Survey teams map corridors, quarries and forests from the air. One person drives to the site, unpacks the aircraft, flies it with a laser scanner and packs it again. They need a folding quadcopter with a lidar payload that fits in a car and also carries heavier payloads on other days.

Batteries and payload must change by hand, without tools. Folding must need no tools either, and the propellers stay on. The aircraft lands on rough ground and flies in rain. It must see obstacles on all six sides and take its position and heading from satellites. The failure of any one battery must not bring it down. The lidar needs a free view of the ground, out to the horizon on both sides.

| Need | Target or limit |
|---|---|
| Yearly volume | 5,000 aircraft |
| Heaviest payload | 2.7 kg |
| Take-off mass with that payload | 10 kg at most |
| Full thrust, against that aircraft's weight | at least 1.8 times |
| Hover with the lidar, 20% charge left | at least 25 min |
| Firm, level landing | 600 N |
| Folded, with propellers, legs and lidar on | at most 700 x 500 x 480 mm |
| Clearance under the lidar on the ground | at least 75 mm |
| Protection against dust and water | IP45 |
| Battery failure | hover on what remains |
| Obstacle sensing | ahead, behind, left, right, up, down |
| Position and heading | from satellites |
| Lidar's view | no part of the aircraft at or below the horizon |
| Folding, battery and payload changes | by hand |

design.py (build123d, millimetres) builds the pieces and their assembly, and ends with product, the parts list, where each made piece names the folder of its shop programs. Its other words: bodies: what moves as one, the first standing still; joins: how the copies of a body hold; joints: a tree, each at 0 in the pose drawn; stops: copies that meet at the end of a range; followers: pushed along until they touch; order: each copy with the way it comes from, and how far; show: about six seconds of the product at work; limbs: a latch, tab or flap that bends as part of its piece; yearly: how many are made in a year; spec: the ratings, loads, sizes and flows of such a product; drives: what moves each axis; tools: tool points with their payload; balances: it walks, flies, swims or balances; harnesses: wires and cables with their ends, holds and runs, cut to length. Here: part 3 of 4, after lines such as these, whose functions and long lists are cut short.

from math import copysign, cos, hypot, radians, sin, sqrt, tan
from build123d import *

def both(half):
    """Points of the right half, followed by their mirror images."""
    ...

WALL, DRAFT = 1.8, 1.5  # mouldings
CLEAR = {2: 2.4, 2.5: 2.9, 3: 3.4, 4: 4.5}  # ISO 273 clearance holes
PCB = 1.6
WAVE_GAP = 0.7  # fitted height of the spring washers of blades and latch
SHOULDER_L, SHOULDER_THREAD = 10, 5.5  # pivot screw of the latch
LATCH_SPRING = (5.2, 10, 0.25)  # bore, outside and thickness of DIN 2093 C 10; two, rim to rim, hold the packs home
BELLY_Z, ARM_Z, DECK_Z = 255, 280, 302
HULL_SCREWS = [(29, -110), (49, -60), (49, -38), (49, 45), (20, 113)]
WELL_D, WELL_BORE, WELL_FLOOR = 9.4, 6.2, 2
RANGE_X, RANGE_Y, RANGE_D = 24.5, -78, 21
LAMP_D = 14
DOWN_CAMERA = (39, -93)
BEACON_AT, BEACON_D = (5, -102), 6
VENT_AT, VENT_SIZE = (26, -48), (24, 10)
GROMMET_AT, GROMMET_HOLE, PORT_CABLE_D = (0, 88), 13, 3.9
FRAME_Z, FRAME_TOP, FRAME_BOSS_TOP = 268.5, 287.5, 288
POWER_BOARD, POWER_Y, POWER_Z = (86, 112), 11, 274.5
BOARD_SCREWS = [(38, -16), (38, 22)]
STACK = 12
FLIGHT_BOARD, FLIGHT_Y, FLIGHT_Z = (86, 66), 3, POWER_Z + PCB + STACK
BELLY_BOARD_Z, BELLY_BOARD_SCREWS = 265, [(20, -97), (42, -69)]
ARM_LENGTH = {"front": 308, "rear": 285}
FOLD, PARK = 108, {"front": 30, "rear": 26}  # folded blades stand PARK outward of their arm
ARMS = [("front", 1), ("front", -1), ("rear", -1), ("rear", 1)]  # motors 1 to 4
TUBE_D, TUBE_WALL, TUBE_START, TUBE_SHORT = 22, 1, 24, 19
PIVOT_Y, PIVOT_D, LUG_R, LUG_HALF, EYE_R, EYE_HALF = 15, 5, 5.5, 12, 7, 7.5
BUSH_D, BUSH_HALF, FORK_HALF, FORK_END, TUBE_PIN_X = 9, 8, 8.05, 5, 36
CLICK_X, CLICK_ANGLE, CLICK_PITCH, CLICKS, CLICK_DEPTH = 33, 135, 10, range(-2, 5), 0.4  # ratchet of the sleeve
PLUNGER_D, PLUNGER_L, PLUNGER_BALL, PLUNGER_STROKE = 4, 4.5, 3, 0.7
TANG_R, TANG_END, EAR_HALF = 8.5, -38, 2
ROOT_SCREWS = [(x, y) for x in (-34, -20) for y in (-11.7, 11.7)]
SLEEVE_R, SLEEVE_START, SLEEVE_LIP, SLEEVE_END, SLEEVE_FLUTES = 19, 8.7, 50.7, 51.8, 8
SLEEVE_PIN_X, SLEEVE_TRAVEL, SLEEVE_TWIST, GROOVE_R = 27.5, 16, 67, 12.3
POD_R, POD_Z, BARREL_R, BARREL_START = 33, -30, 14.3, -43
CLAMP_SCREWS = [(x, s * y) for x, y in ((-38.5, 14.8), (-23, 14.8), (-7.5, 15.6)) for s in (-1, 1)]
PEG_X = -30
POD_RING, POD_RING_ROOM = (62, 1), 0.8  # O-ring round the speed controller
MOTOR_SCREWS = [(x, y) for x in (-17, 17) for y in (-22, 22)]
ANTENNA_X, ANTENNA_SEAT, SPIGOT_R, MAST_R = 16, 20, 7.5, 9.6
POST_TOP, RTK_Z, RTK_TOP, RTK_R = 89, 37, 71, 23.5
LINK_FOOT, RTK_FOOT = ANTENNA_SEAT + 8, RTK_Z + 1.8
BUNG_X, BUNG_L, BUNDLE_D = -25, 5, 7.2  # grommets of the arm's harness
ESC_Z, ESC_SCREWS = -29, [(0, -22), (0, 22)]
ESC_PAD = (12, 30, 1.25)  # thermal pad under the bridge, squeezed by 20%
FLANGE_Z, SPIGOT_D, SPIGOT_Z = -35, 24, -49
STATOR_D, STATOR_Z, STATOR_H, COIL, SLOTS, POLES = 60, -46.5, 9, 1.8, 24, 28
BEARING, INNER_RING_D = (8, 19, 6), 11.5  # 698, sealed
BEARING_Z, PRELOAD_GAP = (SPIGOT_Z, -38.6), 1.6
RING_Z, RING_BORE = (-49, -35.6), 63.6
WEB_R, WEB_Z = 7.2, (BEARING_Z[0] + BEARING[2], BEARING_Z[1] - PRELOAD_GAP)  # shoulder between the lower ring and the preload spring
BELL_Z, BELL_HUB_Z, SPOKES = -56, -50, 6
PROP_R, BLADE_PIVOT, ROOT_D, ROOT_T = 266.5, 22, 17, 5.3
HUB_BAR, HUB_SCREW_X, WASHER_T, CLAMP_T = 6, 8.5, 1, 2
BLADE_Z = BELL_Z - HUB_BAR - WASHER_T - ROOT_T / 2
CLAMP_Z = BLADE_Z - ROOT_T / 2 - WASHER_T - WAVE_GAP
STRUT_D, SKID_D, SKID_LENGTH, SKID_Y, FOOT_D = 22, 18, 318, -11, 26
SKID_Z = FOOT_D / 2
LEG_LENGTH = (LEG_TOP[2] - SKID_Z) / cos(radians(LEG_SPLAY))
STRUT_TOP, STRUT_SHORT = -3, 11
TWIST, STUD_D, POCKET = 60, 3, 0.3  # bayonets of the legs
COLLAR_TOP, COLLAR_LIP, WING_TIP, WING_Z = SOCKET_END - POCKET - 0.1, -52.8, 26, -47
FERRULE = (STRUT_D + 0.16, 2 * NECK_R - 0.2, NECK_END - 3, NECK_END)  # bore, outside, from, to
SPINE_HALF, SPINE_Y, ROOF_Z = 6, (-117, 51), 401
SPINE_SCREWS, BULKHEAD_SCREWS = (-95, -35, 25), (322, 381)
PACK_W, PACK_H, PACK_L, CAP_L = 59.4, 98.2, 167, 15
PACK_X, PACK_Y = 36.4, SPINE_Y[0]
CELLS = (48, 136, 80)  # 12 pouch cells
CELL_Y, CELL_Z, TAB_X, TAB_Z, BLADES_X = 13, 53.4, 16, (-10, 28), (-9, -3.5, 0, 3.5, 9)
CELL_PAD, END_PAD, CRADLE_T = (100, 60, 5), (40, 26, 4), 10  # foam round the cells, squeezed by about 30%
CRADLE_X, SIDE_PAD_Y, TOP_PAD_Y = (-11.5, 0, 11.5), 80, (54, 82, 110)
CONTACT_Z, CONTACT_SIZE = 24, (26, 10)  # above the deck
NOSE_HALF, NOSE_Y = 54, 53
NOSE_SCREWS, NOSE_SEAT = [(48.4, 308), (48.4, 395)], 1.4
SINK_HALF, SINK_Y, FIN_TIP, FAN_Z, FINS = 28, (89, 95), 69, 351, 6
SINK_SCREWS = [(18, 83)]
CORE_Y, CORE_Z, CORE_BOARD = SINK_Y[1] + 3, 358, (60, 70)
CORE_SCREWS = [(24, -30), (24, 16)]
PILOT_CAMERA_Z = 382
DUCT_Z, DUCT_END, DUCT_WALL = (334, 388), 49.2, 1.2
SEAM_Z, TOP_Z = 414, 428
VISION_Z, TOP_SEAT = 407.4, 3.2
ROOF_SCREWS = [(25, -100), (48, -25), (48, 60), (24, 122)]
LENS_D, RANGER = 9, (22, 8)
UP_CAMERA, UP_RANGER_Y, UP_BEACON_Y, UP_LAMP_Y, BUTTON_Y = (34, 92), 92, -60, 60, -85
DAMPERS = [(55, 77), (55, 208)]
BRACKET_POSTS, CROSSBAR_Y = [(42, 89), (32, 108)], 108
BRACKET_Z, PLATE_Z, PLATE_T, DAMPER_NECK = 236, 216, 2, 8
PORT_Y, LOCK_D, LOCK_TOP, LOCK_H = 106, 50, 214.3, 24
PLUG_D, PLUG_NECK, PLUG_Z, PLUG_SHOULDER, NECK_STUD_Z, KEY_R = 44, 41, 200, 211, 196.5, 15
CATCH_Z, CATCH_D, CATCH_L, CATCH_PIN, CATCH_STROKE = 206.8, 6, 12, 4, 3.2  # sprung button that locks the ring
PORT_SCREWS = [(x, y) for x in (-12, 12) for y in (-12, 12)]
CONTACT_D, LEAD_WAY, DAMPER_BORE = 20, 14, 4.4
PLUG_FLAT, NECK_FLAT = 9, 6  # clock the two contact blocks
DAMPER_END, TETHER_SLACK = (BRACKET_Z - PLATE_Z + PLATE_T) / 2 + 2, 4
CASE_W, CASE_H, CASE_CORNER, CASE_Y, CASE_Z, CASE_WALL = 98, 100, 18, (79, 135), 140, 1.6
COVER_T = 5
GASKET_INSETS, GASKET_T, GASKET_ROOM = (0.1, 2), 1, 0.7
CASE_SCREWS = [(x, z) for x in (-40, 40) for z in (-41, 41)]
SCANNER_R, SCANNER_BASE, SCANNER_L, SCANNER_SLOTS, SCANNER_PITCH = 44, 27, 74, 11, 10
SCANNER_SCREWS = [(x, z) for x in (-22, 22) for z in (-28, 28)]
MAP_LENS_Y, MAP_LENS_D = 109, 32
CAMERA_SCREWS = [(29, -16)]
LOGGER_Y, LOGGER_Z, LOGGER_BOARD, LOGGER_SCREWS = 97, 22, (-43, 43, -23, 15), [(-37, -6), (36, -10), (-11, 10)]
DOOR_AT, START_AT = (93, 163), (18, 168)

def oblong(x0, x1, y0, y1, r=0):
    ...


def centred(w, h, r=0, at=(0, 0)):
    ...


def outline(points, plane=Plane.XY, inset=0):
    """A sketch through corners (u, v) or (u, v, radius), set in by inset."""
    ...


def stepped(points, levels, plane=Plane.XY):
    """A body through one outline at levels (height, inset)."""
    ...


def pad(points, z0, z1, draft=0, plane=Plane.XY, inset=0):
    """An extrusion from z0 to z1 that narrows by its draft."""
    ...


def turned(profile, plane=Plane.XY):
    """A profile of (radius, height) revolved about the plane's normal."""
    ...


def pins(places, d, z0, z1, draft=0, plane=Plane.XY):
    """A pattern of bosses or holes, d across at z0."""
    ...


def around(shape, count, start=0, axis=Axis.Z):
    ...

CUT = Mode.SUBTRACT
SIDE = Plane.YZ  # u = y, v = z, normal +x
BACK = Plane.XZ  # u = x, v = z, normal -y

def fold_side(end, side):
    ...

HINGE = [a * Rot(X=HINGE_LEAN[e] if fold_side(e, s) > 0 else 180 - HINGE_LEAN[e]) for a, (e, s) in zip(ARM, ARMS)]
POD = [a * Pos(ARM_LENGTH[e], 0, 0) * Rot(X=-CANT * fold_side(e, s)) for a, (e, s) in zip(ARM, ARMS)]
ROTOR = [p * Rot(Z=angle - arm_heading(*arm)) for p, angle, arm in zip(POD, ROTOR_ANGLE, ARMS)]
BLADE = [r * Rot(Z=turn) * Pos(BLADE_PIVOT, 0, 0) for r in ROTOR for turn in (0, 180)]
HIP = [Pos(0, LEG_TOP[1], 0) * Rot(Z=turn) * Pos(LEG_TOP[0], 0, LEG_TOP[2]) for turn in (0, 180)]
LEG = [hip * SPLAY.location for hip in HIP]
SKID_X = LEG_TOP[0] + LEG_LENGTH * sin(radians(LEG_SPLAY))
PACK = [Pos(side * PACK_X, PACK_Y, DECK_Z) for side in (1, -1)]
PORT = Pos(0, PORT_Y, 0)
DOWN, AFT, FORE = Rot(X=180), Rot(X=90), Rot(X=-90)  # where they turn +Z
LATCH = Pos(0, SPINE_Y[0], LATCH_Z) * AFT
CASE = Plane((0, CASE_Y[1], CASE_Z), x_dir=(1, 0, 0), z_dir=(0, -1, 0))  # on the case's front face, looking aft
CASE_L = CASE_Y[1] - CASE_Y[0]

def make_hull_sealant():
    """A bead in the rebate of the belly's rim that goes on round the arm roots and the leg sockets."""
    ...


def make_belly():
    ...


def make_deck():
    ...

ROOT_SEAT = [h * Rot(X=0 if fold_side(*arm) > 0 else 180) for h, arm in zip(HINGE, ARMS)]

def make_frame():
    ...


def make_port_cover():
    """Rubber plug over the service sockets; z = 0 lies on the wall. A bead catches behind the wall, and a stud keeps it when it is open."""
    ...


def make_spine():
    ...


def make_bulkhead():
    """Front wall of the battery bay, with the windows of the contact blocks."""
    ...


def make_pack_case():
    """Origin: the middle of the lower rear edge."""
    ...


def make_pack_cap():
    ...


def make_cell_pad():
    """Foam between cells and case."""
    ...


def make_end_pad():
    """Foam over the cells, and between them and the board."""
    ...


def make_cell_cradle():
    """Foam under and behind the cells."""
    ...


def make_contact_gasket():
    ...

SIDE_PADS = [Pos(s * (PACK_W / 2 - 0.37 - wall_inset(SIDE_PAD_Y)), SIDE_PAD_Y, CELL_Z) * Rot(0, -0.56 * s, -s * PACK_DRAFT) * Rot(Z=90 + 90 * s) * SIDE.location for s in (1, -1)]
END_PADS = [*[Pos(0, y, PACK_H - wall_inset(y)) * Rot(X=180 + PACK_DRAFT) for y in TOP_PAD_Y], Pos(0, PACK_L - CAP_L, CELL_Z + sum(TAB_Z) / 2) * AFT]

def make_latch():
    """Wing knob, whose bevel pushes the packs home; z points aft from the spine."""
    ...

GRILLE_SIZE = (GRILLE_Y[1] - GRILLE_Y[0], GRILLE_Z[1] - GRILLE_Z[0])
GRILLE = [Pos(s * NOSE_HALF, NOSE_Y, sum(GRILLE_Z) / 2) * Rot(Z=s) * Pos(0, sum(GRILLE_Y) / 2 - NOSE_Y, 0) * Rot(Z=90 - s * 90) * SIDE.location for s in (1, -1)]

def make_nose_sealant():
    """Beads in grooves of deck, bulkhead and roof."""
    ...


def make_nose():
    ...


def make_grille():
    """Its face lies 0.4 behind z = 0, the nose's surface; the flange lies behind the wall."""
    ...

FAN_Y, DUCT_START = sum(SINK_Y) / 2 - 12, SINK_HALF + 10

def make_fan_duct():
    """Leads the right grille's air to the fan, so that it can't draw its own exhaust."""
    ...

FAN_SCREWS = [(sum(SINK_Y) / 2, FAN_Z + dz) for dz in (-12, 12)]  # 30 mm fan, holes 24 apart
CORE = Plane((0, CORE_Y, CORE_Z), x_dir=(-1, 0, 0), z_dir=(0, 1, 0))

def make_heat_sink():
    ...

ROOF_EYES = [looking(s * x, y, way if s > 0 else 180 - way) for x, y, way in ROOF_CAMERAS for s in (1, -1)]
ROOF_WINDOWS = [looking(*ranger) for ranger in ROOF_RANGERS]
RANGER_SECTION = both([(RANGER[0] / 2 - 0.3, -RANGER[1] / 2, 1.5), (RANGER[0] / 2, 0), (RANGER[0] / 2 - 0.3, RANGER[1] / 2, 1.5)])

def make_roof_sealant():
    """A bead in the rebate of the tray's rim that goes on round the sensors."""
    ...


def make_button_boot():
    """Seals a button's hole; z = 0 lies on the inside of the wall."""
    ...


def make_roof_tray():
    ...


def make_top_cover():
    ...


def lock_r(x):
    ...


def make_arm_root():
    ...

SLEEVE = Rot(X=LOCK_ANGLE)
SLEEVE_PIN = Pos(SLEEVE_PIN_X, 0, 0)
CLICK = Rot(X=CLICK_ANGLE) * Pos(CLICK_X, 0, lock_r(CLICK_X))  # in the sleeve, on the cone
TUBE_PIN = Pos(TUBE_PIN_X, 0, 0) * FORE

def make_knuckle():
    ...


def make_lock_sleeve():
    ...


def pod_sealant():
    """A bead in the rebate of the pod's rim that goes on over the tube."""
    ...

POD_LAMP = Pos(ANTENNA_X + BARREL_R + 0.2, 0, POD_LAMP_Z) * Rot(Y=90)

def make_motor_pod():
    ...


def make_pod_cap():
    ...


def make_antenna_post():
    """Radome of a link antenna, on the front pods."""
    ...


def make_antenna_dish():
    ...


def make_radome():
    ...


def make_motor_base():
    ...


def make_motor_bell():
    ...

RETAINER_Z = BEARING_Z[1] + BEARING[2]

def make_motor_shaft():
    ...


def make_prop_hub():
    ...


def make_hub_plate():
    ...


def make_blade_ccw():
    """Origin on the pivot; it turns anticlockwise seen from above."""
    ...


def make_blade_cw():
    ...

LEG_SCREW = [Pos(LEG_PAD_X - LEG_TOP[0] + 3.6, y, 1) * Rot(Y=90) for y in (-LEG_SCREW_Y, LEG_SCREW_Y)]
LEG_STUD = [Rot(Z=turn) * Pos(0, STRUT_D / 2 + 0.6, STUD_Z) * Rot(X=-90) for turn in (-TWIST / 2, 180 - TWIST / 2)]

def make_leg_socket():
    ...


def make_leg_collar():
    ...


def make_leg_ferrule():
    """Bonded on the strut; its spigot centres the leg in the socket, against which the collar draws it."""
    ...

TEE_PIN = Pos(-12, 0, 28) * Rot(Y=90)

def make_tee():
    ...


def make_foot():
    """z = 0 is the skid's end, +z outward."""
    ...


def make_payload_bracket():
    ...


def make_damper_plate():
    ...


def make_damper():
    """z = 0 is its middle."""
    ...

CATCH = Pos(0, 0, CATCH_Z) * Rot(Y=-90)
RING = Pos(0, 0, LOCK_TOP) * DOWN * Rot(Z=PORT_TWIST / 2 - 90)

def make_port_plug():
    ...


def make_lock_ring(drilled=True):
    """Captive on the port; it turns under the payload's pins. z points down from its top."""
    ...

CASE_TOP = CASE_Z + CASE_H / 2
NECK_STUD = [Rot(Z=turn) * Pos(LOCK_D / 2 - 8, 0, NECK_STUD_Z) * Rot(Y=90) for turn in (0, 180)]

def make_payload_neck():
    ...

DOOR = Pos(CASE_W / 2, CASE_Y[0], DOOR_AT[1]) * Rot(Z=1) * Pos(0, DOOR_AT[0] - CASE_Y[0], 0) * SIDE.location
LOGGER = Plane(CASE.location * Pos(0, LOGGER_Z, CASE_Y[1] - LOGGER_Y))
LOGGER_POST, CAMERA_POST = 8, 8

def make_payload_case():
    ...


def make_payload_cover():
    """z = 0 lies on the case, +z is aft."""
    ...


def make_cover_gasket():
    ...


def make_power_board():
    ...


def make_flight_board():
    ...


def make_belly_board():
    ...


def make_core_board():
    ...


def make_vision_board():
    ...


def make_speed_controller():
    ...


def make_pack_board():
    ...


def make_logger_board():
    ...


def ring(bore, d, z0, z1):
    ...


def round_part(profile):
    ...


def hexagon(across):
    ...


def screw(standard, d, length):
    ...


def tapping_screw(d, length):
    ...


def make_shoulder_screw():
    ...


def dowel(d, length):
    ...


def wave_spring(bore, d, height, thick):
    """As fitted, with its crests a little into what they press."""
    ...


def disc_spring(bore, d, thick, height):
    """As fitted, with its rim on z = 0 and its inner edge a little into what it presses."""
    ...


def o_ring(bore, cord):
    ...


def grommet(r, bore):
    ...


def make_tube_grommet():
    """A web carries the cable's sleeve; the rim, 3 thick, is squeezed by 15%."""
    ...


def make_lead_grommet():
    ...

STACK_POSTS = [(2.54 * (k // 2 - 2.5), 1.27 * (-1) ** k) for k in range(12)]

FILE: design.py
def make_stack_header():
    with BuildPart() as part:
        add([pad(centred(15.2, 5), 0, 2.5), *[pad(centred(0.64, 0.64, at=post), 2.5, 8.5) for post in STACK_POSTS]])
    return part.part


def make_stack_socket():
    with BuildPart() as part:
        add(pad(centred(15.7, 5), STACK - 8.5, STACK))
        add([pad(centred(0.64, 0.64, at=post), 0, STACK - 2) for post in STACK_POSTS], mode=CUT)
    return part.part


def pillar(length):
    with BuildPart() as part:
        extrude(outline(hexagon(5)), length)
        add(pins([(0, 0)], 3, 0, -6))
        add(pins([(0, 0)], 3, length, length - 6), mode=CUT)
    return part.part


def arm_tube(end):
    """In the pod's coordinates. One hole takes the pod's peg; of the two at the other end, the knuckle's pin takes one on the right and one on the left."""
    with BuildPart() as part:
        add(turned(oblong(TUBE_D / 2 - TUBE_WALL, TUBE_D / 2, TUBE_START - ARM_LENGTH[end], -TUBE_SHORT), SIDE))
        add(pins([(PEG_X, 0)], 3, 0, -TUBE_D), mode=CUT)
        add([pins([(0, 0)], STUD_D, 5, TUBE_D, plane=Plane(p.inverse() * h * TUBE_PIN))[0] for p, h, arm in zip(POD, HINGE, ARMS) if arm[0] == end], mode=CUT)
    return part.part


def make_hinge_bush():
    bore, r = PIVOT_D / 2 - 0.01, BUSH_D / 2
    return round_part([(bore, 0.4 - BUSH_HALF), (bore + 0.3, -BUSH_HALF), (r - 0.3, -BUSH_HALF), (r, -EYE_HALF), (r, EYE_HALF), (r + 1.2, EYE_HALF), (r + 0.8, BUSH_HALF),
                       (bore + 0.3, BUSH_HALF), (bore, BUSH_HALF - 0.4)])


def make_hinge_pin():
    r = PIVOT_D / 2
    return round_part([(0, -LUG_HALF), (r - 0.5, -LUG_HALF), (r, 1 - LUG_HALF), (r, LUG_HALF), (r + 1, LUG_HALF), (r + 1, LUG_HALF + 0.8, 0.4), (0, LUG_HALF + 0.8)])


def make_plunger():
    """z = 0 is the face that its ball runs on."""
    r, bore, back = PLUNGER_D / 2, PLUNGER_BALL / 2 + 0.03, PLUNGER_L + 0.3
    return round_part([(bore, 0.3), (r - 0.2, 0.3), (r, 0.6), (r, back), (0, back), (0, back - 0.4), (bore, back - 0.4)])


def make_plunger_ball():
    with BuildPart() as part:
        Sphere(PLUNGER_BALL / 2)
    return part.part


def make_strut():
    with BuildPart() as part:
        add(turned(oblong(STRUT_D / 2 - TUBE_WALL, STRUT_D / 2, STRUT_SHORT - LEG_LENGTH, STRUT_TOP)))
        add([pad(centred(2.8, 30), STRUT_TOP - 5.5, 0), *pins([(0, 0)], STUD_D, -5, 30, plane=Plane(Pos(0, 0, -LEG_LENGTH) * TEE_PIN))], mode=CUT)
    return part.part


def make_stator():
    top, r = STATOR_Z + STATOR_H, STATOR_D / 2
    with BuildPart() as part:
        add(turned(oblong(SPIGOT_D / 2 + 0.02, 19.5, STATOR_Z, top)))
        add(around(pad([(19, -2), (r - 1.6, -3), (r - 1.6, 3), (19, 2)], STATOR_Z - COIL, top + COIL), SLOTS))  # coils
        add(around(pad(oblong(r - 1.6, r - 0.2, -3.3, 3.3), STATOR_Z, top), SLOTS))  # pole shoes
    return part.part


def make_magnet_ring():
    with BuildPart() as part:
        add(turned(oblong(RING_BORE / 2, POD_R, *RING_Z)))
        add(around(pad(oblong(STATOR_D / 2 + 0.3, RING_BORE / 2 + 0.2, -2.7, 2.7), STATOR_Z, STATOR_Z + STATOR_H), POLES))
    return part.part


def make_bell_mesh():
    """Pressed dish of woven wire that lies in the bell, over its vents."""
    floor, brow, rim = BELL_Z + 2, RING_Z[0] - 1.4, RING_Z[0]
    return round_part([(14, floor), (19.5, floor, 2), (29.7, brow, 1), (29.82, rim), (29.42, rim), (29.32, brow + 0.28, 0.6), (19.43, floor + 0.4, 1.6), (14, floor + 0.4)])


SENSOR_L, BELLY_SENSOR_L = TOP_Z - VISION_Z - PCB, BELLY_BOARD_Z - BELLY_Z


def camera(length, barrel, d=LENS_D, body=10):
    """Sensors have their face at z = 0 and look along +z."""
    with BuildPart() as part:
        revolve(outline([(0, -barrel), (d / 2, -barrel), (d / 2, 0), (0.4 * d, 0), (0.3 * d, -0.9), (0, -0.4)], Plane.XZ), Axis.Z)
        add(pad(centred(body, body), -barrel, -length))
    return part.part


def make_ranger():
    with BuildPart() as part:
        add([pad(RANGER_SECTION, 0, -5), pad(centred(24, 10), -5, -SENSOR_L)])
        add(pins(both([(5, 0)]), 5, 0, -0.4), mode=CUT)
    return part.part


def lamp(d, length):
    return round_part([(0, -length), (d / 2, -length), (d / 2, 0.5, 0.6), (0, 0.8)])


def push_button(length):
    with BuildPart() as part:
        add([pad(centred(7, 7), -length, 4 - length), *pins([(0, 0)], 3.5, 4 - length, 0)])
    return part.part


def block(w, h, z0, z1, r=0):
    with BuildPart() as part:
        add(pad(centred(w, h, r), z0, z1))
    return part.part


def make_fan():
    with BuildPart() as part:
        extrude(outline(centred(30, 30, 2.5)), 10)
        add([turned(oblong(7.5, 14.2, 0, 10)), *pins(both([(12, 12), (12, -12)]), CLEAR[2.5], 0, 10)], mode=CUT)
        add(around(pad([(-3, 1), (-2, 1), (3, 9), (2, 9)], 6, 14.4, plane=SIDE), 7))
    return part.part


PACK_BOARD_Y = PACK_L - CAP_L


def make_cells():
    w, length, h = CELLS
    with BuildPart() as part:
        add(pad(centred(w - 1, h - 3, 0, (0, CELL_Z)), -CELL_Y, -CELL_Y - length, plane=BACK))
        add([pad(centred(w / 12 - 0.3, h, 0, (w / 12 * (k - 5.5), CELL_Z)), -CELL_Y, -CELL_Y - length, plane=BACK) for k in range(12)])
        add([pad(centred(40, 8, 0, (0, CELL_Z + dz)), -CELL_Y - length, -PACK_BOARD_Y, plane=BACK) for dz in TAB_Z])  # rows of tabs
    return part.part


def make_pack_socket():
    with BuildPart() as part:
        add(pad(centred(*CONTACT_SIZE, 1, (0, CONTACT_Z)), -PACK_BOARD_Y - PCB, -PACK_L, plane=BACK))
        add([stepped(centred(1, 6.6, 0, (x, CONTACT_Z)), [(8 - PACK_L, 0), (1 - PACK_L, 0), (-PACK_L, -0.5)], BACK) for x in BLADES_X], mode=CUT)
    return part.part


def make_contact_block():
    with BuildPart() as part:
        add(pad(centred(*CONTACT_SIZE, 1), -SPINE_Y[1], -NOSE_Y - 15, plane=BACK))
        add(pad(centred(6, 26, 2), -NOSE_Y - 4, -NOSE_Y - 5.5, plane=BACK))
        add([stepped(centred(1, 6, 0, (x, 0)), [(-SPINE_Y[1], 0), (6.5 - SPINE_Y[1], 0), (7.5 - SPINE_Y[1], 0.35)], BACK) for x in BLADES_X])
        add(pins([(0, -10), (0, 10)], 2.5, -NOSE_Y, -NOSE_Y - 6, plane=BACK), mode=CUT)
    return part.part


def port_contacts(profile, flat, z0, z1):
    with BuildPart() as part:
        revolve(outline(profile, Plane.XZ), Axis.Z)
        add(pad(oblong(-10, 10, flat, 20), z0, z1), mode=CUT)
    return part.part


def make_catch():
    """z runs outward from the port's axis."""
    r, bore, mouth = CATCH_D / 2, CATCH_PIN / 2 + 0.03, PLUG_D / 2 - 0.4
    return round_part([(0, mouth - CATCH_L), (r - 0.4, mouth - CATCH_L), (r, mouth - CATCH_L + 0.4), (r, mouth), (bore, mouth), (bore, mouth - 4 - CATCH_STROKE), (0, mouth - 4 - CATCH_STROKE)])


def make_catch_button():
    foot, tip = PLUG_D / 2 - 4.4, PLUG_D / 2 - 0.1 + CATCH_STROKE
    return round_part([(0, foot), (CATCH_PIN / 2, foot), (CATCH_PIN / 2, tip, 1.5), (0, tip)])


def make_tether():
    """Its neck is tight in the damper's upper end; the nut seats on a shoulder, clear of the lower end."""
    seat, neck, grip = -DAMPER_END - TETHER_SLACK, DAMPER_END - 4, DAMPER_BORE / 2 + 0.15
    return round_part([(0, seat - 4), (1.25, seat - 4), (1.25, seat), (1.7, seat), (1.7, neck), (grip, neck + 1), (grip, DAMPER_END), (5, DAMPER_END), (5, DAMPER_END + 2),
                       (1.5, DAMPER_END + 2), (1.2, 2 * DAMPER_END), (0, 2 * DAMPER_END)])


def make_tether_nut():
    with BuildPart() as part:
        add([*pins([(0, 0)], 10, 0, 0.8), pad(hexagon(5), 0, 3.5)])
        Hole(1.25)
    return part.part


def make_scanner_base():
    """z = 0 on the case, +z forward."""
    r = SCANNER_R + 1
    with BuildPart() as part:
        revolve(outline([(0, 0), (r - 1, 0), (r, 1), (r, SCANNER_BASE, 0.8), (4, SCANNER_BASE), (4, SCANNER_L - 8), (0, SCANNER_L - 8)], Plane.XZ), Axis.Z)
        slot = pad(oblong(r - 4, r + 1, -1.9, 1.9), 0, SCANNER_BASE - 8)
        add([side for k in range(SCANNER_SLOTS) for side in around(slot, 2, SCANNER_PITCH * (k - SCANNER_SLOTS // 2))], mode=CUT)
        add(pins(SCANNER_SCREWS, 3, 0, 7), mode=CUT)
    return part.part


def make_scanner_head():
    with BuildPart() as part:
        revolve(outline(oblong(4.05, SCANNER_R - 5, SCANNER_BASE + 0.2, SCANNER_L - 4.2), Plane.XZ), Axis.Z)
        add(pad(oblong(28, 50, -40, 40), SCANNER_BASE + 5, SCANNER_L - 8), mode=CUT)
        add(pins(both([(12, (SCANNER_BASE + SCANNER_L) / 2 - 2)]), 20, 28, 32, plane=SIDE))  # sending and receiving lenses
    return part.part


def make_mapping_camera():
    floor, r, wall = CASE_Z - CASE_H / 2, MAP_LENS_D / 2 - 0.2, CASE_Y[1] - CAMERA_POST
    x, z = CAMERA_SCREWS[0][0], CASE_Z + CAMERA_SCREWS[0][1]
    with BuildPart() as part:
        add(turned([(0, floor + 4), (r - 4, floor + 4), (r - 1.5, floor + 0.8), (r, floor + 0.8), (r, z - 12), (0, z - 12)], Plane((0, MAP_LENS_Y, 0))))
        add(pad(oblong(-23, 23, MAP_LENS_Y - 17, wall, 2), z - 12, z + 12))
        add(pad(centred(2 * x + 8, 9, 3, (0, z)), -wall, 2 - wall, plane=BACK))
        add(pins(both([(x, z)]), CLEAR[3], -wall, 2 - wall, plane=BACK), mode=CUT)
    return part.part


MAST = Pos(ANTENNA_X, 0, 0)
SCANNER = Pos(0, CASE_Y[1], CASE_Z) * FORE
COVER = CASE.location * Pos(0, 0, CASE_L)
TEE = [leg * Pos(0, 0, -LEG_LENGTH) for leg in LEG]
FEET = [Pos(s * SKID_X, SKID_Y + e * SKID_LENGTH / 2, SKID_Z) * Rot(X=-90 * e) for s in (1, -1) for e in (1, -1)]
CONTACT = [Pos(s * PACK_X, 0, DECK_Z + CONTACT_Z) for s in (1, -1)]
DAMPER_Z = (BRACKET_Z + PLATE_Z + PLATE_T) / 2
INS_AT, COMPUTER_AT, COMPUTER_SIZE = (14, 0), (-18, -8), (28, 28)  # on the logger board
RADIO_AT, RADIO_SIZE, IMU_AT, IMU_SIZE = (22.5, 9), (22, 26), (-22.5, 9), (22, 22)  # on the flight board

if __name__ == "__main__":
    m2x6, m25x8, m25x10, m25x16 = screw("ISO4762", 2, 6), screw("ISO7380", 2.5, 8), screw("ISO4762", 2.5, 10), screw("ISO4762", 2.5, 16)
    m3x6, m3x8, m3x20, m3x25, m4x10 = *(screw("ISO7380", 3, n) for n in (6, 8, 20, 25)), screw("ISO7380", 4, 10)
    st22x6, st22x9, st29x9, st29x13 = tapping_screw(2.2, 6.5), tapping_screw(2.2, 9.5), tapping_screw(2.9, 9.5), tapping_screw(2.9, 13)
    blade_spring, blade_washer = wave_spring(8.3, 14, WAVE_GAP, 0.2), ring(8.1, 14, 0, WASHER_T)
    short_pin, sleeve_pin, neck_pin, tee_pin, hinge_pin = dowel(STUD_D, 5), dowel(STUD_D, 6), dowel(STUD_D, 8), dowel(STUD_D, 24), make_hinge_pin()
    bush, plunger, plunger_ball = make_hinge_bush(), make_plunger(), make_plunger_ball()
    root_grommet, tube_grommet = round_part([(BUNDLE_D / 2, 0), (7.3, 0), (7.2, BUNG_L), (BUNDLE_D / 2, BUNG_L)]), make_tube_grommet()
    sleeve_ring, collar_ring = o_ring(TUBE_D - 0.5, 2), o_ring(STRUT_D, 2)
    inner_ring, outer_ring = ring(BEARING[0], INNER_RING_D, 0, BEARING[2]), ring(INNER_RING_D + 0.1, BEARING[1], 0, BEARING[2])
    bearing_spacer, bearing_spring = ring(8.1, 10, WEB_Z[0], BEARING_Z[1]), wave_spring(15, 18.6, PRELOAD_GAP, 0.25)
    lead_grommet, pod_ring, pod_bead, button_boot = make_lead_grommet(), o_ring(*POD_RING), pod_sealant(), make_button_boot()
    retainer, stack_pillar, logger_pillar, core_spacer = ring(3.7, 11, 0, 0.8), pillar(STACK), pillar(CASE_Y[1] - LOGGER_POST - LOGGER_Y), ring(2.7, 5, SINK_Y[1] - CORE_Y, 0)
    arm_root, knuckle, lock_sleeve, front_tube, rear_tube = make_arm_root(), make_knuckle(), make_lock_sleeve(), arm_tube("front"), arm_tube("rear")
    motor_pod, pod_cap, pod_lens, esc, esc_pad = make_motor_pod(), make_pod_cap(), lamp(7.9, 3), make_speed_controller(), block(*ESC_PAD[:2], POD_Z, POD_Z + ESC_PAD[2])
    antenna_post, antenna_dish, radome = make_antenna_post(), make_antenna_dish(), make_radome()
    link_antenna, rtk_antenna = ring(0, 7, LINK_FOOT, POST_TOP - 2), ring(0, 32, RTK_FOOT, RTK_TOP - 5)
    motor_base, motor_bell, motor_shaft, stator, magnet_ring = make_motor_base(), make_motor_bell(), make_motor_shaft(), make_stator(), make_magnet_ring()
    bell_mesh = make_bell_mesh()
    prop_hub, hub_plate, blade_ccw, blade_cw = make_prop_hub(), make_hub_plate(), make_blade_ccw(), make_blade_cw()
    leg_socket, leg_collar, leg_ferrule, strut, tee, foot = make_leg_socket(), make_leg_collar(), make_leg_ferrule(), make_strut(), make_tee(), make_foot()
    skid = ring(SKID_D - 2 * TUBE_WALL, SKID_D, -SKID_LENGTH, 0)
    pack_case, pack_cap, cells, cell_pad, pack_board, pack_socket = make_pack_case(), make_pack_cap(), make_cells(), make_cell_pad(), make_pack_board(), make_pack_socket()
    end_pad, cell_cradle, contact_gasket = make_end_pad(), make_cell_cradle(), make_contact_gasket()
    contact_block, grille, port_cover, damper = make_contact_block(), make_grille(), make_port_cover(), make_damper()
    grille_mesh = block(GRILLE_SIZE[0], GRILLE_SIZE[1] - 2, -3.2, -3.8, 2)
    vision_camera, belly_camera, ranger = camera(SENSOR_L, 11.5), camera(BELLY_SENSOR_L, 5), make_ranger()

    belly_ranger, belly_beacon, vent_mesh = lamp(RANGE_D, BELLY_SENSOR_L), lamp(BEACON_D, BELLY_SENSOR_L), block(VENT_SIZE[0] + 5, VENT_SIZE[1] + 5, 0, 0.6, 3)
    tether, tether_nut, latch_spring = make_tether(), make_tether_nut(), disc_spring(*LATCH_SPRING, WAVE_GAP / 2)

    assembly = Compound(children=[
        Location() * make_frame(),  # Frame-1
        Location() * make_belly(),  # Belly-1
        Location() * make_deck(),  # Deck-1
        Location() * make_hull_sealant(),  # Hull sealant-1
        *[Pos(x, y, FRAME_Z - WELL_FLOOR) * DOWN * m3x8 for x, y in both(HULL_SCREWS)],  # Belly screw
        *[Pos(x, y, FRAME_BOSS_TOP + WELL_FLOOR) * m3x8 for x, y in both(HULL_SCREWS)],  # Deck screw
        Pos(0, POWER_Y, POWER_Z) * make_power_board(),  # Power board-1
        *[Pos(x, y, POWER_Z + PCB) * stack_pillar for x, y in both(BOARD_SCREWS)],  # Stack pillar
        Pos(0, FLIGHT_Y, POWER_Z + PCB) * make_stack_header(),  # Stack header-1
        Pos(0, FLIGHT_Y, POWER_Z + PCB) * make_stack_socket(),  # Stack socket-1
        Pos(0, FLIGHT_Y, FLIGHT_Z) * make_flight_board(),  # Flight board-1
        Pos(0, FLIGHT_Y, FLIGHT_Z + PCB) * Pos(*RADIO_AT) * block(*RADIO_SIZE, 0, 4, 1),  # Radio module-1
        Pos(0, FLIGHT_Y, FLIGHT_Z + PCB) * Pos(*IMU_AT) * block(*IMU_SIZE, 0, 8.5, 2),  # Inertial module-1
        *[Pos(x, y, FLIGHT_Z + PCB) * m3x6 for x, y in both(BOARD_SCREWS)],  # Stack screw
        Pos(0, 0, BELLY_BOARD_Z) * make_belly_board(),  # Belly board-1
        *[Pos(x, y, BELLY_BOARD_Z + PCB) * st22x6 for x, y in both(BELLY_BOARD_SCREWS)],  # Belly board screw
        *[Pos(x, y, BELLY_Z) * DOWN * belly_camera for x, y in both([DOWN_CAMERA])],  # Belly camera
        *[Pos(x, y, BELLY_Z) * DOWN * belly_ranger for x, y in both([(RANGE_X, RANGE_Y)])],  # Belly ranger
        *[Pos(x, y, BELLY_Z) * DOWN * belly_beacon for x, y in both([BEACON_AT])],  # Belly beacon
        Pos(0, RANGE_Y, BELLY_Z) * DOWN * lamp(LAMP_D, BELLY_SENSOR_L),  # Belly light-1
        *[Pos(x, y, BELLY_Z + WALL) * vent_mesh for x, y in both([VENT_AT])],  # Vent mesh
        Pos(0, VENT_AT[1], BELLY_Z) * DOWN * port_cover,  # Port cover-1
        Pos(*GROMMET_AT, BELLY_Z) * grommet(GROMMET_HOLE / 2, PORT_CABLE_D),  # Grommet-1
        Location() * make_spine(),  # Spine-1
        *[Pos(0, y, DECK_Z - WALL) * DOWN * st29x9 for y in SPINE_SCREWS],  # Spine screw
        *[Pos(0, y, ROOF_Z + WALL) * st29x9 for y in SPINE_SCREWS],  # Spine screw
        *[Pos(0, NOSE_Y, z) * FORE * st29x9 for z in BULKHEAD_SCREWS],  # Spine screw
        Location() * make_bulkhead(),  # Bulkhead-1
        *[place * contact_block for place in CONTACT],  # Contact block
        *[place * Pos(0, SPINE_Y[1], 0) * AFT * contact_gasket for place in CONTACT],  # Contact gasket
        *[place * Pos(0, NOSE_Y + 5.5, dz) * FORE * st22x6 for place in CONTACT for dz in (-10, 10)],  # Contact screw
        LATCH * ring(4, 5, -6, 0),  # Latch insert-1
        LATCH * make_latch(),  # Latch-1
        *[LATCH * Pos(0, 0, SHOULDER_L - WAVE_GAP / 2) * Rot(X=turn) * latch_spring for turn in (180, 0)],  # Latch spring washer
        LATCH * Pos(0, 0, SHOULDER_L) * make_shoulder_screw(),  # Latch screw-1
        *[place * pack_case for place in PACK],  # Pack case
        *[place * pack_cap for place in PACK],  # Pack cap
        *[place * cells for place in PACK],  # Cells
        *[place * seat * cell_pad for place in PACK for seat in SIDE_PADS],  # Cell pad
        *[place * seat * end_pad for place in PACK for seat in END_PADS],  # End pad
        *[place * Pos(x - CRADLE_T / 2, 0, 0) * SIDE.location * cell_cradle for place in PACK for x in CRADLE_X],  # Cell cradle
        *[place * Pos(0, PACK_BOARD_Y, CELL_Z) * Rot(Z=180) * AFT * pack_board for place in PACK],  # Pack board
        *[place * pack_socket for place in PACK],  # Pack socket
        Location() * make_heat_sink(),  # Heat sink-1
        *[Pos(x, y, DECK_Z - WALL) * DOWN * m3x6 for x, y in both(SINK_SCREWS)],  # Sink screw
        *[Pos(x, y, ROOF_Z + WALL) * m3x6 for x, y in both(SINK_SCREWS)],  # Sink screw
        Pos(SINK_HALF, FAN_Y, FAN_Z) * SIDE.location * make_fan(),  # Fan-1
        Location() * make_fan_duct(),  # Fan duct-1
        *[Pos(DUCT_START + DUCT_WALL, y, z) * Rot(Y=90) * m25x16 for y, z in FAN_SCREWS],  # Fan screw
        Pos(0, SINK_Y[1], FAN_Z) * FORE * block(17, 17, 0, 1),  # Processor pad-1
        Pos(0, SINK_Y[1], FAN_Z) * FORE * block(17, 17, 0.8, CORE_Y - SINK_Y[1]),  # Vision processor-1
        CORE.location * make_core_board(),  # Core board-1
        *[CORE.location * Pos(x, y, 0) * core_spacer for x, y in both(CORE_SCREWS)],  # Core spacer
        *[CORE.location * Pos(x, y, PCB) * m25x8 for x, y in both(CORE_SCREWS)],  # Core screw
        Pos(0, CORE_Y + PCB + 38, PILOT_CAMERA_Z) * FORE * camera(38, 24, 14.6, 18),  # Pilot camera-1
        Location() * make_nose(),  # Nose-1
        Location() * make_nose_sealant(),  # Nose sealant-1
        *[place * grille for place in GRILLE],  # Grille
        *[place * grille_mesh for place in GRILLE],  # Grille mesh
        *[Pos(x, SPINE_Y[1] + NOSE_SEAT, z) * AFT * st22x9 for x, z in both(NOSE_SCREWS)],  # Nose screw
        Location() * make_roof_tray(),  # Roof tray-1
        Pos(0, 0, VISION_Z) * make_vision_board(),  # Vision board-1
        *[place * vision_camera for place in ROOF_EYES + [Pos(x, y, TOP_Z) for x, y in both([UP_CAMERA])]],  # Vision camera
        *[place * ranger for place in ROOF_WINDOWS + [Pos(0, UP_RANGER_Y, TOP_Z)]],  # Ranger
        Pos(0, UP_LAMP_Y, TOP_Z) * lamp(LAMP_D, SENSOR_L),  # Top light-1
        Pos(0, UP_BEACON_Y, TOP_Z) * lamp(BEACON_D, SENSOR_L),  # Top beacon-1
        Pos(0, BUTTON_Y, TOP_Z) * push_button(SENSOR_L),  # Power button-1
        Location() * make_top_cover(),  # Top cover-1
        Location() * make_roof_sealant(),  # Roof sealant-1
        Pos(0, BUTTON_Y, TOP_Z - WALL) * button_boot,  # Button boot-1
        *[Pos(x, y, VISION_Z + PCB + TOP_SEAT) * st22x9 for x, y in both(ROOF_SCREWS)],  # Top screw
        *[h * arm_root for h in HINGE],  # Arm root
        *[seat * Pos(x, y, EAR_HALF) * m25x10 for seat in ROOT_SEAT for x, y in ROOT_SCREWS],  # Root screw
        *[h * Pos(0, PIVOT_Y, 0) * h.inverse() * seat * hinge_pin for h, seat in zip(HINGE, ROOT_SEAT)],  # Hinge pin
        *[h * Pos(0, PIVOT_Y, 0) * bush for h in HINGE],  # Hinge bush
        *[h * knuckle for h in HINGE],  # Knuckle
        *[h * SLEEVE * lock_sleeve for h in HINGE],  # Lock sleeve
        *[h * SLEEVE * SLEEVE_PIN * Pos(0, 0, GROOVE_R + 0.3) * sleeve_pin for h in HINGE],  # Sleeve pin
        *[h * SLEEVE * CLICK * plunger for h in HINGE],  # Sleeve plunger
        *[h * SLEEVE * CLICK * Pos(0, 0, PLUNGER_BALL / 2 - CLICK_DEPTH) * plunger_ball for h in HINGE],  # Plunger ball
        *[h * TUBE_PIN * Pos(0, 0, lock_r(TUBE_PIN_X) - 5.3) * short_pin for h in HINGE],  # Tube pin
        *[h * Pos(SLEEVE_LIP - 1, 0, 0) * SIDE.location * sleeve_ring for h in HINGE],  # Sleeve O-ring
        *[p * front_tube for p in POD[:2]],  # Front tube
        *[p * rear_tube for p in POD[2:]],  # Rear tube
        *[h * Pos(TANG_END, 0, 0) * SIDE.location * root_grommet for h in HINGE],  # Root grommet
        *[p * Pos(BUNG_X, 0, 0) * SIDE.location * tube_grommet for p in POD],  # Tube grommet
        *[p * motor_pod for p in POD],  # Motor pod
        *[p * pod_cap for p in POD],  # Pod cap
        *[p * pod_bead for p in POD],  # Pod sealant
        *[p * Pos(x, y, 4.5) * st29x13 for p in POD for x, y in CLAMP_SCREWS],  # Clamp screw
        *[p * POD_LAMP * pod_lens for p in POD],  # Pod lens
        *[p * MAST * antenna_post for p in POD[:2]],  # Antenna post
        *[p * MAST * link_antenna for p in POD[:2]],  # Link antenna
        *[p * MAST * antenna_dish for p in POD[2:]],  # Antenna dish
        *[p * MAST * rtk_antenna for p in POD[2:]],  # RTK antenna
        *[p * MAST * radome for p in POD[2:]],  # Radome
        *[p * Pos(0, 0, ESC_Z) * esc for p in POD],  # Speed controller
        *[p * Pos(15.5, 0, 0) * esc_pad for p in POD],  # Controller pad
        *[p * Pos(x, y, ESC_Z + PCB) * m2x6 for p in POD for x, y in ESC_SCREWS],  # Controller screw
        *[p * motor_base for p in POD],  # Motor base
        *[p * Pos(x, y, POD_Z + 3) * m3x8 for p in POD for x, y in MOTOR_SCREWS],  # Motor screw
        *[p * stator for p in POD],  # Stator
        *[p * Pos(0, 0, z) * outer_ring for p in POD for z in BEARING_Z],  # Bearing outer ring
        *[p * Pos(0, 0, z) * inner_ring for p in POD for z in BEARING_Z],  # Bearing inner ring
        *[p * bearing_spacer for p in POD],  # Bearing spacer
        *[p * Pos(0, 0, WEB_Z[1]) * bearing_spring for p in POD],  # Bearing spring washer
        *[p * lead_grommet for p in POD],  # Lead grommet
        *[p * Pos(0, 0, POD_Z + POD_RING_ROOM / 2) * pod_ring for p in POD],  # Pod O-ring
        *[r * motor_shaft for r in ROTOR],  # Motor shaft
        *[r * Pos(0, 0, RETAINER_Z) * retainer for r in ROTOR],  # Shaft washer
        *[r * Pos(0, 0, RETAINER_Z + 0.8) * m3x6 for r in ROTOR],  # Shaft screw
        *[r * motor_bell for r in ROTOR],  # Motor bell
        *[r * bell_mesh for r in ROTOR],  # Bell mesh
        *[r * magnet_ring for r in ROTOR],  # Magnet ring
        *[r * prop_hub for r in ROTOR],  # Prop hub
        *[r * Pos(0, 0, CLAMP_Z - CLAMP_T) * hub_plate for r in ROTOR],  # Hub plate
        *[r * Pos(x, 0, CLAMP_Z - CLAMP_T) * DOWN * m3x20 for r in ROTOR for x in (HUB_SCREW_X, -HUB_SCREW_X)],  # Hub screw
        *[b * Pos(0, 0, BLADE_Z) * blade_ccw for b in BLADE[0:2] + BLADE[4:6]],  # Blade CCW
        *[b * Pos(0, 0, BLADE_Z) * blade_cw for b in BLADE[2:4] + BLADE[6:8]],  # Blade CW
        *[b * Pos(0, 0, BLADE_Z + z) * blade_washer for b in BLADE for z in (ROOT_T / 2, -ROOT_T / 2 - WASHER_T)],  # Blade washer
        *[b * Pos(0, 0, CLAMP_Z) * blade_spring for b in BLADE],  # Blade spring washer
        *[b * Pos(0, 0, CLAMP_Z - CLAMP_T) * DOWN * m4x10 for b in BLADE],  # Blade screw
        *[hip * leg_socket for hip in HIP],  # Leg socket
        *[hip * place * m4x10 for hip in HIP for place in LEG_SCREW],  # Leg screw
        *[leg * place * short_pin for leg in LEG for place in LEG_STUD],  # Leg pin
        *[leg * leg_collar for leg in LEG],  # Leg collar
        *[leg * leg_ferrule for leg in LEG],  # Leg ferrule
        *[leg * Pos(0, 0, (COLLAR_LIP + FERRULE[2]) / 2) * collar_ring for leg in LEG],  # Collar O-ring
        *[leg * strut for leg in LEG],  # Strut
        *[place * tee for place in TEE],  # Tee
        *[place * TEE_PIN * tee_pin for place in TEE],  # Tee pin
        *[place * skid for place in FEET[::2]],  # Skid
        *[place * foot for place in FEET],  # Foot
        *[Pos(x, y, BELLY_Z) * DOWN * ring(3, 4, -6, 0) for x, y in both(BRACKET_POSTS)],  # Bracket insert
        Location() * make_payload_bracket(),  # Payload bracket-1
        *[Pos(x, y, BRACKET_Z) * DOWN * m3x25 for x, y in both(BRACKET_POSTS)],  # Bracket screw
        *[Pos(x, y, DAMPER_Z) * damper for x, y in both(DAMPERS)],  # Damper
        *[Pos(x, y, DAMPER_Z) * tether for x, y in both(DAMPERS)],  # Damper tether
        *[Pos(x, y, DAMPER_Z - DAMPER_END - TETHER_SLACK) * DOWN * tether_nut for x, y in both(DAMPERS)],  # Tether nut
        Pos(0, 0, PLATE_Z) * make_damper_plate(),  # Damper plate-1
        PORT * make_port_plug(),  # Port plug-1
        *[PORT * Pos(x, y, PLATE_Z + PLATE_T) * m3x8 for x, y in PORT_SCREWS],  # Port screw
        PORT * RING * make_lock_ring(),  # Lock ring-1
        PORT * CATCH * make_catch(),  # Port catch-1
        PORT * CATCH * make_catch_button(),  # Port button-1
        PORT * Pos(0, 0, (PLATE_Z + LOCK_TOP) / 2) * o_ring(PLUG_NECK, 2),  # Port O-ring-1
        PORT * Pos(0, 0, PLUG_Z) * port_contacts([(0, -1), (CONTACT_D / 2, -1), (CONTACT_D / 2, 2.5), (12.5, 2.5), (12.5, 3.5), (0, 3.5)], PLUG_FLAT - 0.05, -1, 2.5),  # Port contacts-1
        PORT * Pos(0, 0, PLUG_Z) * port_contacts([(0, -6), (7.1, -6), (7.25, -2), (9, -2), (9, -1), (0, -1)], NECK_FLAT + 0.1, -6, -2),  # Payload contacts-1
        PORT * make_payload_neck(),  # Payload neck-1
        *[PORT * place * neck_pin for place in NECK_STUD],  # Neck pin
        *[PORT * Pos(x, y, CASE_TOP + 2.5) * m3x8 for x, y in PORT_SCREWS],  # Neck screw
        Location() * make_payload_case(),  # Payload case-1
        DOOR * port_cover,  # Port cover-2
        COVER * make_payload_cover(),  # Payload cover-1
        COVER * Pos(0, 0, GASKET_ROOM - GASKET_T) * make_cover_gasket(),  # Cover gasket-1
        *[COVER * Pos(x, y, COVER_T - 2.2) * screw("ISO4762", 2, 8) for x, y in CASE_SCREWS],  # Cover screw
        SCANNER * make_scanner_base(),  # Scanner base-1
        SCANNER * ring(2 * SCANNER_R - 4, 2 * SCANNER_R, SCANNER_BASE, SCANNER_L - 4),  # Scanner window-1
        SCANNER * round_part([(0, SCANNER_L - 4), (SCANNER_R, SCANNER_L - 4), (SCANNER_R, SCANNER_L, 2.5), (0, SCANNER_L)]),  # Scanner cap-1
        SCANNER * make_scanner_head(),  # Scanner head-1
        *[CASE.location * Pos(x, y, 2) * m3x8 for x, y in SCANNER_SCREWS],  # Scanner screw
        Location() * make_mapping_camera(),  # Mapping camera-1
        Pos(0, MAP_LENS_Y, CASE_Z - CASE_H / 2) * round_part([(0, 2.2), (6, 2.5, 10), (11, 3.6), (11, 4), (0, 4)]),  # Mapping lens-1
        *[CASE.location * Pos(x, y, CAMERA_POST + 2) * m3x8 for x, y in both(CAMERA_SCREWS)],  # Camera screw
        *[CASE.location * Pos(x, y + LOGGER_Z, LOGGER_POST) * logger_pillar for x, y in LOGGER_SCREWS],  # Logger pillar
        LOGGER.location * make_logger_board(),  # Logger board-1
        *[LOGGER.location * Pos(x, y, PCB) * m3x6 for x, y in LOGGER_SCREWS],  # Logger screw
        LOGGER.location * Pos(*INS_AT) * block(28, 24, 0, -14, 2),  # Navigation unit-1
        LOGGER.location * Pos(*COMPUTER_AT) * block(*COMPUTER_SIZE, 0, -4, 1),  # Logger module-1
        COVER * Pos(START_AT[0], START_AT[1] - CASE_Z, COVER_T - 3.5 + WALL) * push_button(LOGGER_Y - PCB - CASE_Y[0] + COVER_T - 3.5 + WALL),  # Start button-1
        COVER * Pos(START_AT[0], START_AT[1] - CASE_Z, COVER_T - 3.5) * button_boot,  # Start boot-1
    ])


# ---- The product
def n(name, *numbers):
    return [f"{name}-{k}" for k in numbers]


def each(name, count, which=1):
    """The copies of the which-th set of count."""
    return n(name, *range(count * (which - 1) + 1, count * which + 1))


def at(place, x=0, y=0, z=0):
    return [round(v, 3) for v in (place * Pos(x, y, z)).position]


def way(place, x=0, y=0, z=0):
    return [round(v, 6) for v in (place * Pos(x, y, z)).position - place.position]


def put(copies, source=None, travel=30):
    copies = [copies] if isinstance(copies, str) else copies
    return {"put": copies, "from": source, "travel": travel} if source else {"put": copies}


def dispensed(copy):
    return {"put": [copy], "in_place": "poured"}


def stowed(*arms):
    """Both blades of a rotor laid together."""
    return {f"blade {2 * i - k}": ARMS[i - 1][1] * angle for i in arms for k, angle in enumerate((-90, 90))}


def parked(*arms, turns=0):
    return {f"rotor {i}": 360 * turns * (-1) ** (i - 1) + PARK[ARMS[i - 1][0]] * fold_side(*ARMS[i - 1]) for i in arms}


def released(i):
    return {f"sleeve {i}.turn": -SLEEVE_TWIST, f"sleeve {i}.slide": SLEEVE_TRAVEL, **stowed(i), **parked(i)}


def made(material, finish, *names):
    return {name: {"folder": name.lower().replace(" ", "_"), "material": material, "finish": finish} for name in names}


def bought(what, finish, material, grams, **more):
    return {"bought": what, "finish": finish, "material": material, "grams": grams, **more}


def standard(what, *names, finish="blackened steel"):
    return {name: {"bought": what, "finish": finish} for name in names}


def thread(d, start, end, male=False):
    return {"male": male, "d": d, "pitch": {2.2: -0.8, 2.5: 0.45, 3: 0.5, 4: 0.7}[d], "from": list(start), "to": list(end)}


UP, BELOW, AHEAD, BEHIND, RIGHT, LEFT = [0, 0, 1], [0, 0, -1], [0, 1, 0], [0, -1, 0], [1, 0, 0], [-1, 0, 0]
GREY, BLACK, CARBON, BLACK_PAINT, CASE_PAINT = "#3c3d3f plastic", "#1b1c1c plastic", "#242525 plastic", "#1e1f1f paint", "#66676c paint"
MOTOR = "frameless outrunner motor set 6009, 24 slots 28 poles, 130 rpm/V, 52.8 V 750 W"
LIDAR = "32-channel spinning lidar with its motor, 905 nm, 9 to 36 V 10 W"
PLUNGER = "press-fit ball plunger 4 x 4.5, knurled, with its spring, 8 to 14 N"
BUTTON_CATCH = "press-fit pin plunger 6 x 12, knurled, with its spring, stroke 3.2, 4 to 8 N"


def knurled_pin(d, length):
    return bought(f"pin {d} x {length}, knurled where it is pressed in", "stainless steel", "stainless steel 420", round(0.006 * d * d * length, 1))


def pillar_piece(length, grams):
    return bought(f"hexagon pillar M3 x {length}, male and female", "aluminium", "aluminium 6061-T6", grams,
                  threads=[thread(3, (0, 0, 0), (0, 0, -6), True), thread(3, (0, 0, length), (0, 0, length - 6))])


pieces = {
    **made("PA6-GF30", GREY, "Belly", "Deck", "Spine", "Bulkhead", "Nose"),
    **made("PC-ABS", GREY, "Roof tray", "Top cover"),
    **made("PC-ABS V0", "#434546 plastic", "Pack case", "Pack cap"),
    **made("PA6-GF30", BLACK, "Latch", "Grille", "Fan duct", "Motor pod", "Pod cap", "Blade CCW", "Blade CW", "Leg collar", "Tee"),
    **made("PBT-GF30", BLACK, "Lock sleeve"),  # its bore keeps its size in the damp
    **made("ASA", BLACK, "Antenna post", "Antenna dish", "Radome"),
    **made("PA6-GF30", "#55565a plastic", "Lock ring"),
    **made("aluminium A380", "aluminium", "Frame"),
    **made("aluminium A380", BLACK_PAINT, "Arm root", "Knuckle", "Motor base", "Motor bell", "Prop hub", "Payload bracket", "Port plug", "Payload neck"),
    **made("aluminium A380", "#3c3d3f paint", "Leg socket"),
    **made("aluminium A380", CASE_PAINT, "Payload case"),
    **made("aluminium A380", "#85868d paint", "Payload cover"),
    **made("aluminium 5052-H32", "black anodised aluminium", "Hub plate", "Damper plate"),
    **made("aluminium 6063-T6", "aluminium", "Heat sink"),
    **made("aluminium 6061-T6", "aluminium", "Leg ferrule"),
    **made("stainless steel 303", "stainless steel", "Motor shaft"),
    **made("rubber EPDM", "black rubber", "Foot", "Button boot"), "Start boot": {"folder": "button_boot", "material": "rubber EPDM", "finish": "#9a9ba0 plastic"},
    **made("silicone", "black rubber", "Damper", "Port cover"),
    **made("foam", "dark grey foam", "Cell pad", "End pad", "Cell cradle", "Contact gasket", "Cover gasket"),
    **made("FR4", "green plastic", "Power board", "Flight board", "Belly board", "Core board", "Vision board", "Speed controller", "Pack board", "Logger board"),
    **standard("ISO7380 M3x6", "Stack screw", "Sink screw", "Shaft screw", "Logger screw"),
    **standard("ISO7380 M3x8", "Belly screw", "Port screw", "Neck screw", "Scanner screw", "Camera screw"),
    **standard("ISO7380 M3x20", "Hub screw"), **standard("ISO7380 M3x25", "Bracket screw"), **standard("ISO7380 M4x10", "Leg screw", "Blade screw"),
    **standard("ISO7380 M2.5x8", "Core screw"), **standard("ISO4762 M2.5x10", "Root screw"), **standard("ISO4762 M2.5x16", "Fan screw"),
    **standard("ISO4762 M2x6", "Controller screw"), **standard("ISO4762 M2x8", "Cover screw"),
    **standard("TAPPING 2.2x6.5", "Belly board screw", "Contact screw"), **standard("TAPPING 2.2x9.5", "Nose screw"),
    **dict.fromkeys(("Deck screw", "Motor screw"), bought("button head screw M3 x 8 with a sealing patch under its head", "blackened steel", "alloy steel 42CrMo4", 0.6,
                                                          threads=[thread(3, (0, 0, 0), (0, 0, -8), True)])),
    "Top screw": bought("tapping screw 2.2 x 9.5 with a sealing patch under its head", "blackened steel", "alloy steel 42CrMo4", 0.35, threads=[thread(2.2, (0, 0, 0), (0, 0, -9.5), True)]),
    **standard("TAPPING 2.9x9.5", "Spine screw"), **standard("TAPPING 2.9x13", "Clamp screw"),
    "Sleeve pin": knurled_pin(STUD_D, 6), "Tube pin": knurled_pin(STUD_D, 5), "Leg pin": knurled_pin(STUD_D, 5), "Neck pin": knurled_pin(STUD_D, 8), "Tee pin": knurled_pin(STUD_D, 24),
    "Hinge pin": bought("headed pin 5 x 24, hardened, knurled under its head", "blackened steel", "stainless steel 420", 3.9),
    "Sleeve plunger": bought(PLUNGER, "blackened steel", "stainless steel 303", 0.25), "Plunger ball": bought(PLUNGER, "stainless steel", "stainless steel 420", 0.1),
    "Port catch": bought(BUTTON_CATCH, "stainless steel", "stainless steel 303", 1.5), "Port button": bought(BUTTON_CATCH, "stainless steel", "stainless steel 303", 0.7),
    **standard("ORING 62x1", "Pod O-ring", finish="black rubber"),
    "Latch spring washer": bought("disc spring washer DIN 2093 C 10, 5.2 x 10 x 0.25, 0.55 high when free, 50 N at 0.35", "stainless steel", "stainless steel 301", 0.11, flexible=True),
    "Blade washer": bought("thrust washer 8.1 x 14 x 1", "white plastic", "POM", 0.15),
    "Blade spring washer": bought("wave spring washer 8.3 x 14 x 0.2, 1.4 high when free, 30 N at 0.7", "stainless steel", "stainless steel 301", 0.15, flexible=True),
    "Bearing spring washer": bought("wave spring washer for a 19 mm bearing, 3 high when free, 40 N at 1.6", "stainless steel", "stainless steel 301", 0.2, flexible=True),
    "Bearing spacer": bought("bearing spacer 8.1 x 10 x 4.4", "stainless steel", "stainless steel 304", 0.9),
    **standard("INSERT M4x6", "Latch insert", finish="brass"), **standard("INSERT M3x6", "Bracket insert", finish="brass"),
    **standard("ORING 21.5x2", "Sleeve O-ring", finish="black rubber"), **standard("ORING 22x2", "Collar O-ring", finish="black rubber"), **standard("ORING 41x2", "Port O-ring", finish="black rubber"),
    **standard("BEARING 698", "Bearing inner ring", "Bearing outer ring", finish="steel"),
    "Latch screw": bought("low-head shoulder screw 5 x 10, M4, class 12.9, with a locking patch", "blackened steel", "alloy steel 42CrMo4", 3,
                          threads=[thread(4, (0, 0, -SHOULDER_L), (0, 0, -SHOULDER_L - SHOULDER_THREAD), True)]),
    "Stack pillar": pillar_piece(STACK, 0.7), "Logger pillar": pillar_piece(CASE_Y[1] - LOGGER_POST - LOGGER_Y, 1.7),
    "Shaft washer": bought("washer DIN 9021 3.7 x 11", "stainless steel", "stainless steel 304", 0.5),
    "Core spacer": bought("round spacer 2.7 x 5 x 3", "aluminium", "aluminium 6061-T6", 0.1),
    "Hinge bush": bought("friction hinge insert 5 x 9 x 16, spring clips in a knurled and flanged case, 2 N m", "blackened steel", "stainless steel 420", 5.5),
    "Front tube": bought("carbon fibre tube 22 x 20, cut to 265", CARBON, "carbon fibre", 27),
    "Rear tube": bought("carbon fibre tube 22 x 20, cut to 242", CARBON, "carbon fibre", 25),
    "Strut": bought("carbon fibre tube 22 x 20, cut to 276", CARBON, "carbon fibre", 28),
    "Skid": bought("carbon fibre tube 18 x 16, cut to 318", CARBON, "carbon fibre", 27),
    "Stator": bought(MOTOR, "#5a1c1c paint", "electrical steel M270-35A", 135),
    "Magnet ring": bought(MOTOR, "#2b2c2c paint", "mild steel S235", 42),
    "Bell mesh": bought("pressed dish of woven mesh, 0.2 wire, 0.8 openings, 64% open", "stainless steel", "stainless steel 304", 1.3),
    "Controller pad": bought("soft thermal pad 12 x 30 x 1.25, 3 W/m K, 30 Shore 00", "grey rubber", "silicone", 1.25),
    "Processor pad": bought("thermal pad 17 x 17 x 1", "grey rubber", "silicone", 0.7),
    "Pod lens": bought("panel lens 8 mm", "clear", "PC", 0.2),
    "Link antenna": bought("sleeve dipole 2.4 and 5.8 GHz with coax lead", "brass", "brass C260", 5),
    "RTK antenna": bought("active helical GNSS antenna with coax lead, 3.3 V", "copper", "FR4", 18),
    "Cells": bought("lithium-polymer cell stack 12S 5935 mAh, 52.8 V full, with thermistor", "aluminium", "lithium polymer", 1190),  # without the film that warms it in frost
    "Pack socket": bought("blade battery socket with floating spring contacts, 5 poles, 60 V 60 A", "black plastic", "PBT-GF30", 7),
    "Contact block": bought("blade battery plug with potted leads, 5 poles, 60 V 60 A", "black plastic", "PBT-GF30", 9),
    "Stack header": bought("pin header 2 x 6, 2.54 pitch", "black plastic", "PBT-GF30", 0.7), "Stack socket": bought("socket strip 2 x 6, 2.54 pitch, 8.5 high", "black plastic", "PBT-GF30", 0.9),
    "Fan": bought("fan 30 x 30 x 10, 5 V 1 W, sealed", "black plastic", "PBT-GF30", 8),
    "Vision processor": bought("vision processor, 17 x 17 package, 5 W", "black plastic", "epoxy", 1.5),
    "Pilot camera": bought("camera module 960p, 145 degrees, MIPI CSI-2, 3.3 V", "black plastic", "PC", 12),
    "Vision camera": bought("stereo camera module 10 x 10 x 19, MIPI CSI-2, 3.3 V", "black plastic", "PC", 2.5),
    "Belly camera": bought("stereo camera module 10 x 10 x 10, MIPI CSI-2, 3.3 V", "black plastic", "PC", 1.5),
    "Ranger": bought("infrared time-of-flight module 8 m, 3.3 V", "#101012 plastic", "PC", 5),
    "Belly ranger": bought("infrared time-of-flight module with 21 mm window, 3.3 V", "#6d6e70 plastic", "PC", 4),
    "Belly light": bought("LED fill light 14 x 10, 5 V 1 W", "chrome", "PC", 2), "Top light": bought("LED fill light 14 x 19, 5 V 1 W", "chrome", "PC", 3),
    "Belly beacon": bought("LED beacon 6 x 10, 5 V 0.3 W", "#101012 plastic", "PC", 0.4), "Top beacon": bought("LED beacon 6 x 19, 5 V 0.3 W", "white plastic", "PC", 0.7),
    "Power button": bought("sealed tact switch 7 x 7 x 19", "black plastic", "PA6", 0.8), "Start button": bought("sealed tact switch 7 x 7 x 20", "#9a9ba0 plastic", "PA6", 0.8),
    "Vent mesh": bought("self-adhesive woven mesh 29 x 15, water-repellent, 45% open", "#0c0c0c plastic", "PET", 0.2),
    "Grille mesh": bought("self-adhesive woven mesh 28 x 74, water-repellent, 45% open", "#0c0c0c plastic", "PET", 0.8),
    "Grommet": bought("slit sealing grommet for a 13 mm hole and a 4 mm cable", "black rubber", "rubber EPDM", 0.7),
    "Lead grommet": bought("oval cable grommet 5.8 x 12.2", "black rubber", "silicone", 0.1),
    "Root grommet": bought("slit sealing grommet for a 13.6 mm bore and a 7 mm cable", "black rubber", "silicone", 0.7),
    "Tube grommet": bought("slit sealing grommet for a 20 mm bore and a 7 mm cable", "black rubber", "silicone", 1.5),
    "Damper tether": bought("anti-drop pin for damping balls, M2.5", "black anodised aluminium", "aluminium 6061-T6", 1,
                            threads=[thread(2.5, (0, 0, -DAMPER_END - TETHER_SLACK), (0, 0, -4 - DAMPER_END - TETHER_SLACK), True)]),
    "Tether nut": bought("nylon-insert lock nut M2.5 with a 10 mm flange", "black anodised aluminium", "aluminium 6061-T6", 0.3, threads=[thread(2.5, (0, 0, 0), (0, 0, 3.5))]),
    **{f"{seam} sealant": bought("peelable rubber sealant, dispensed", "black rubber", "rubber", grams) for seam, grams in (("Hull", 1), ("Nose", 0.5), ("Roof", 0.6), ("Pod", 0.2))},
    "Port contacts": bought("spring-pin contact block, 7 poles, 24 V 4 A", "black plastic", "PBT-GF30", 3),
    "Payload contacts": bought("contact pad block, 7 poles, 24 V 4 A", "brass", "PBT-GF30", 1.5),
    "Scanner base": bought(LIDAR, "#a9a9a7 paint", "aluminium A380", 215, threads=[thread(3, (x, y, 0), (x, y, 7)) for x, y in SCANNER_SCREWS]),
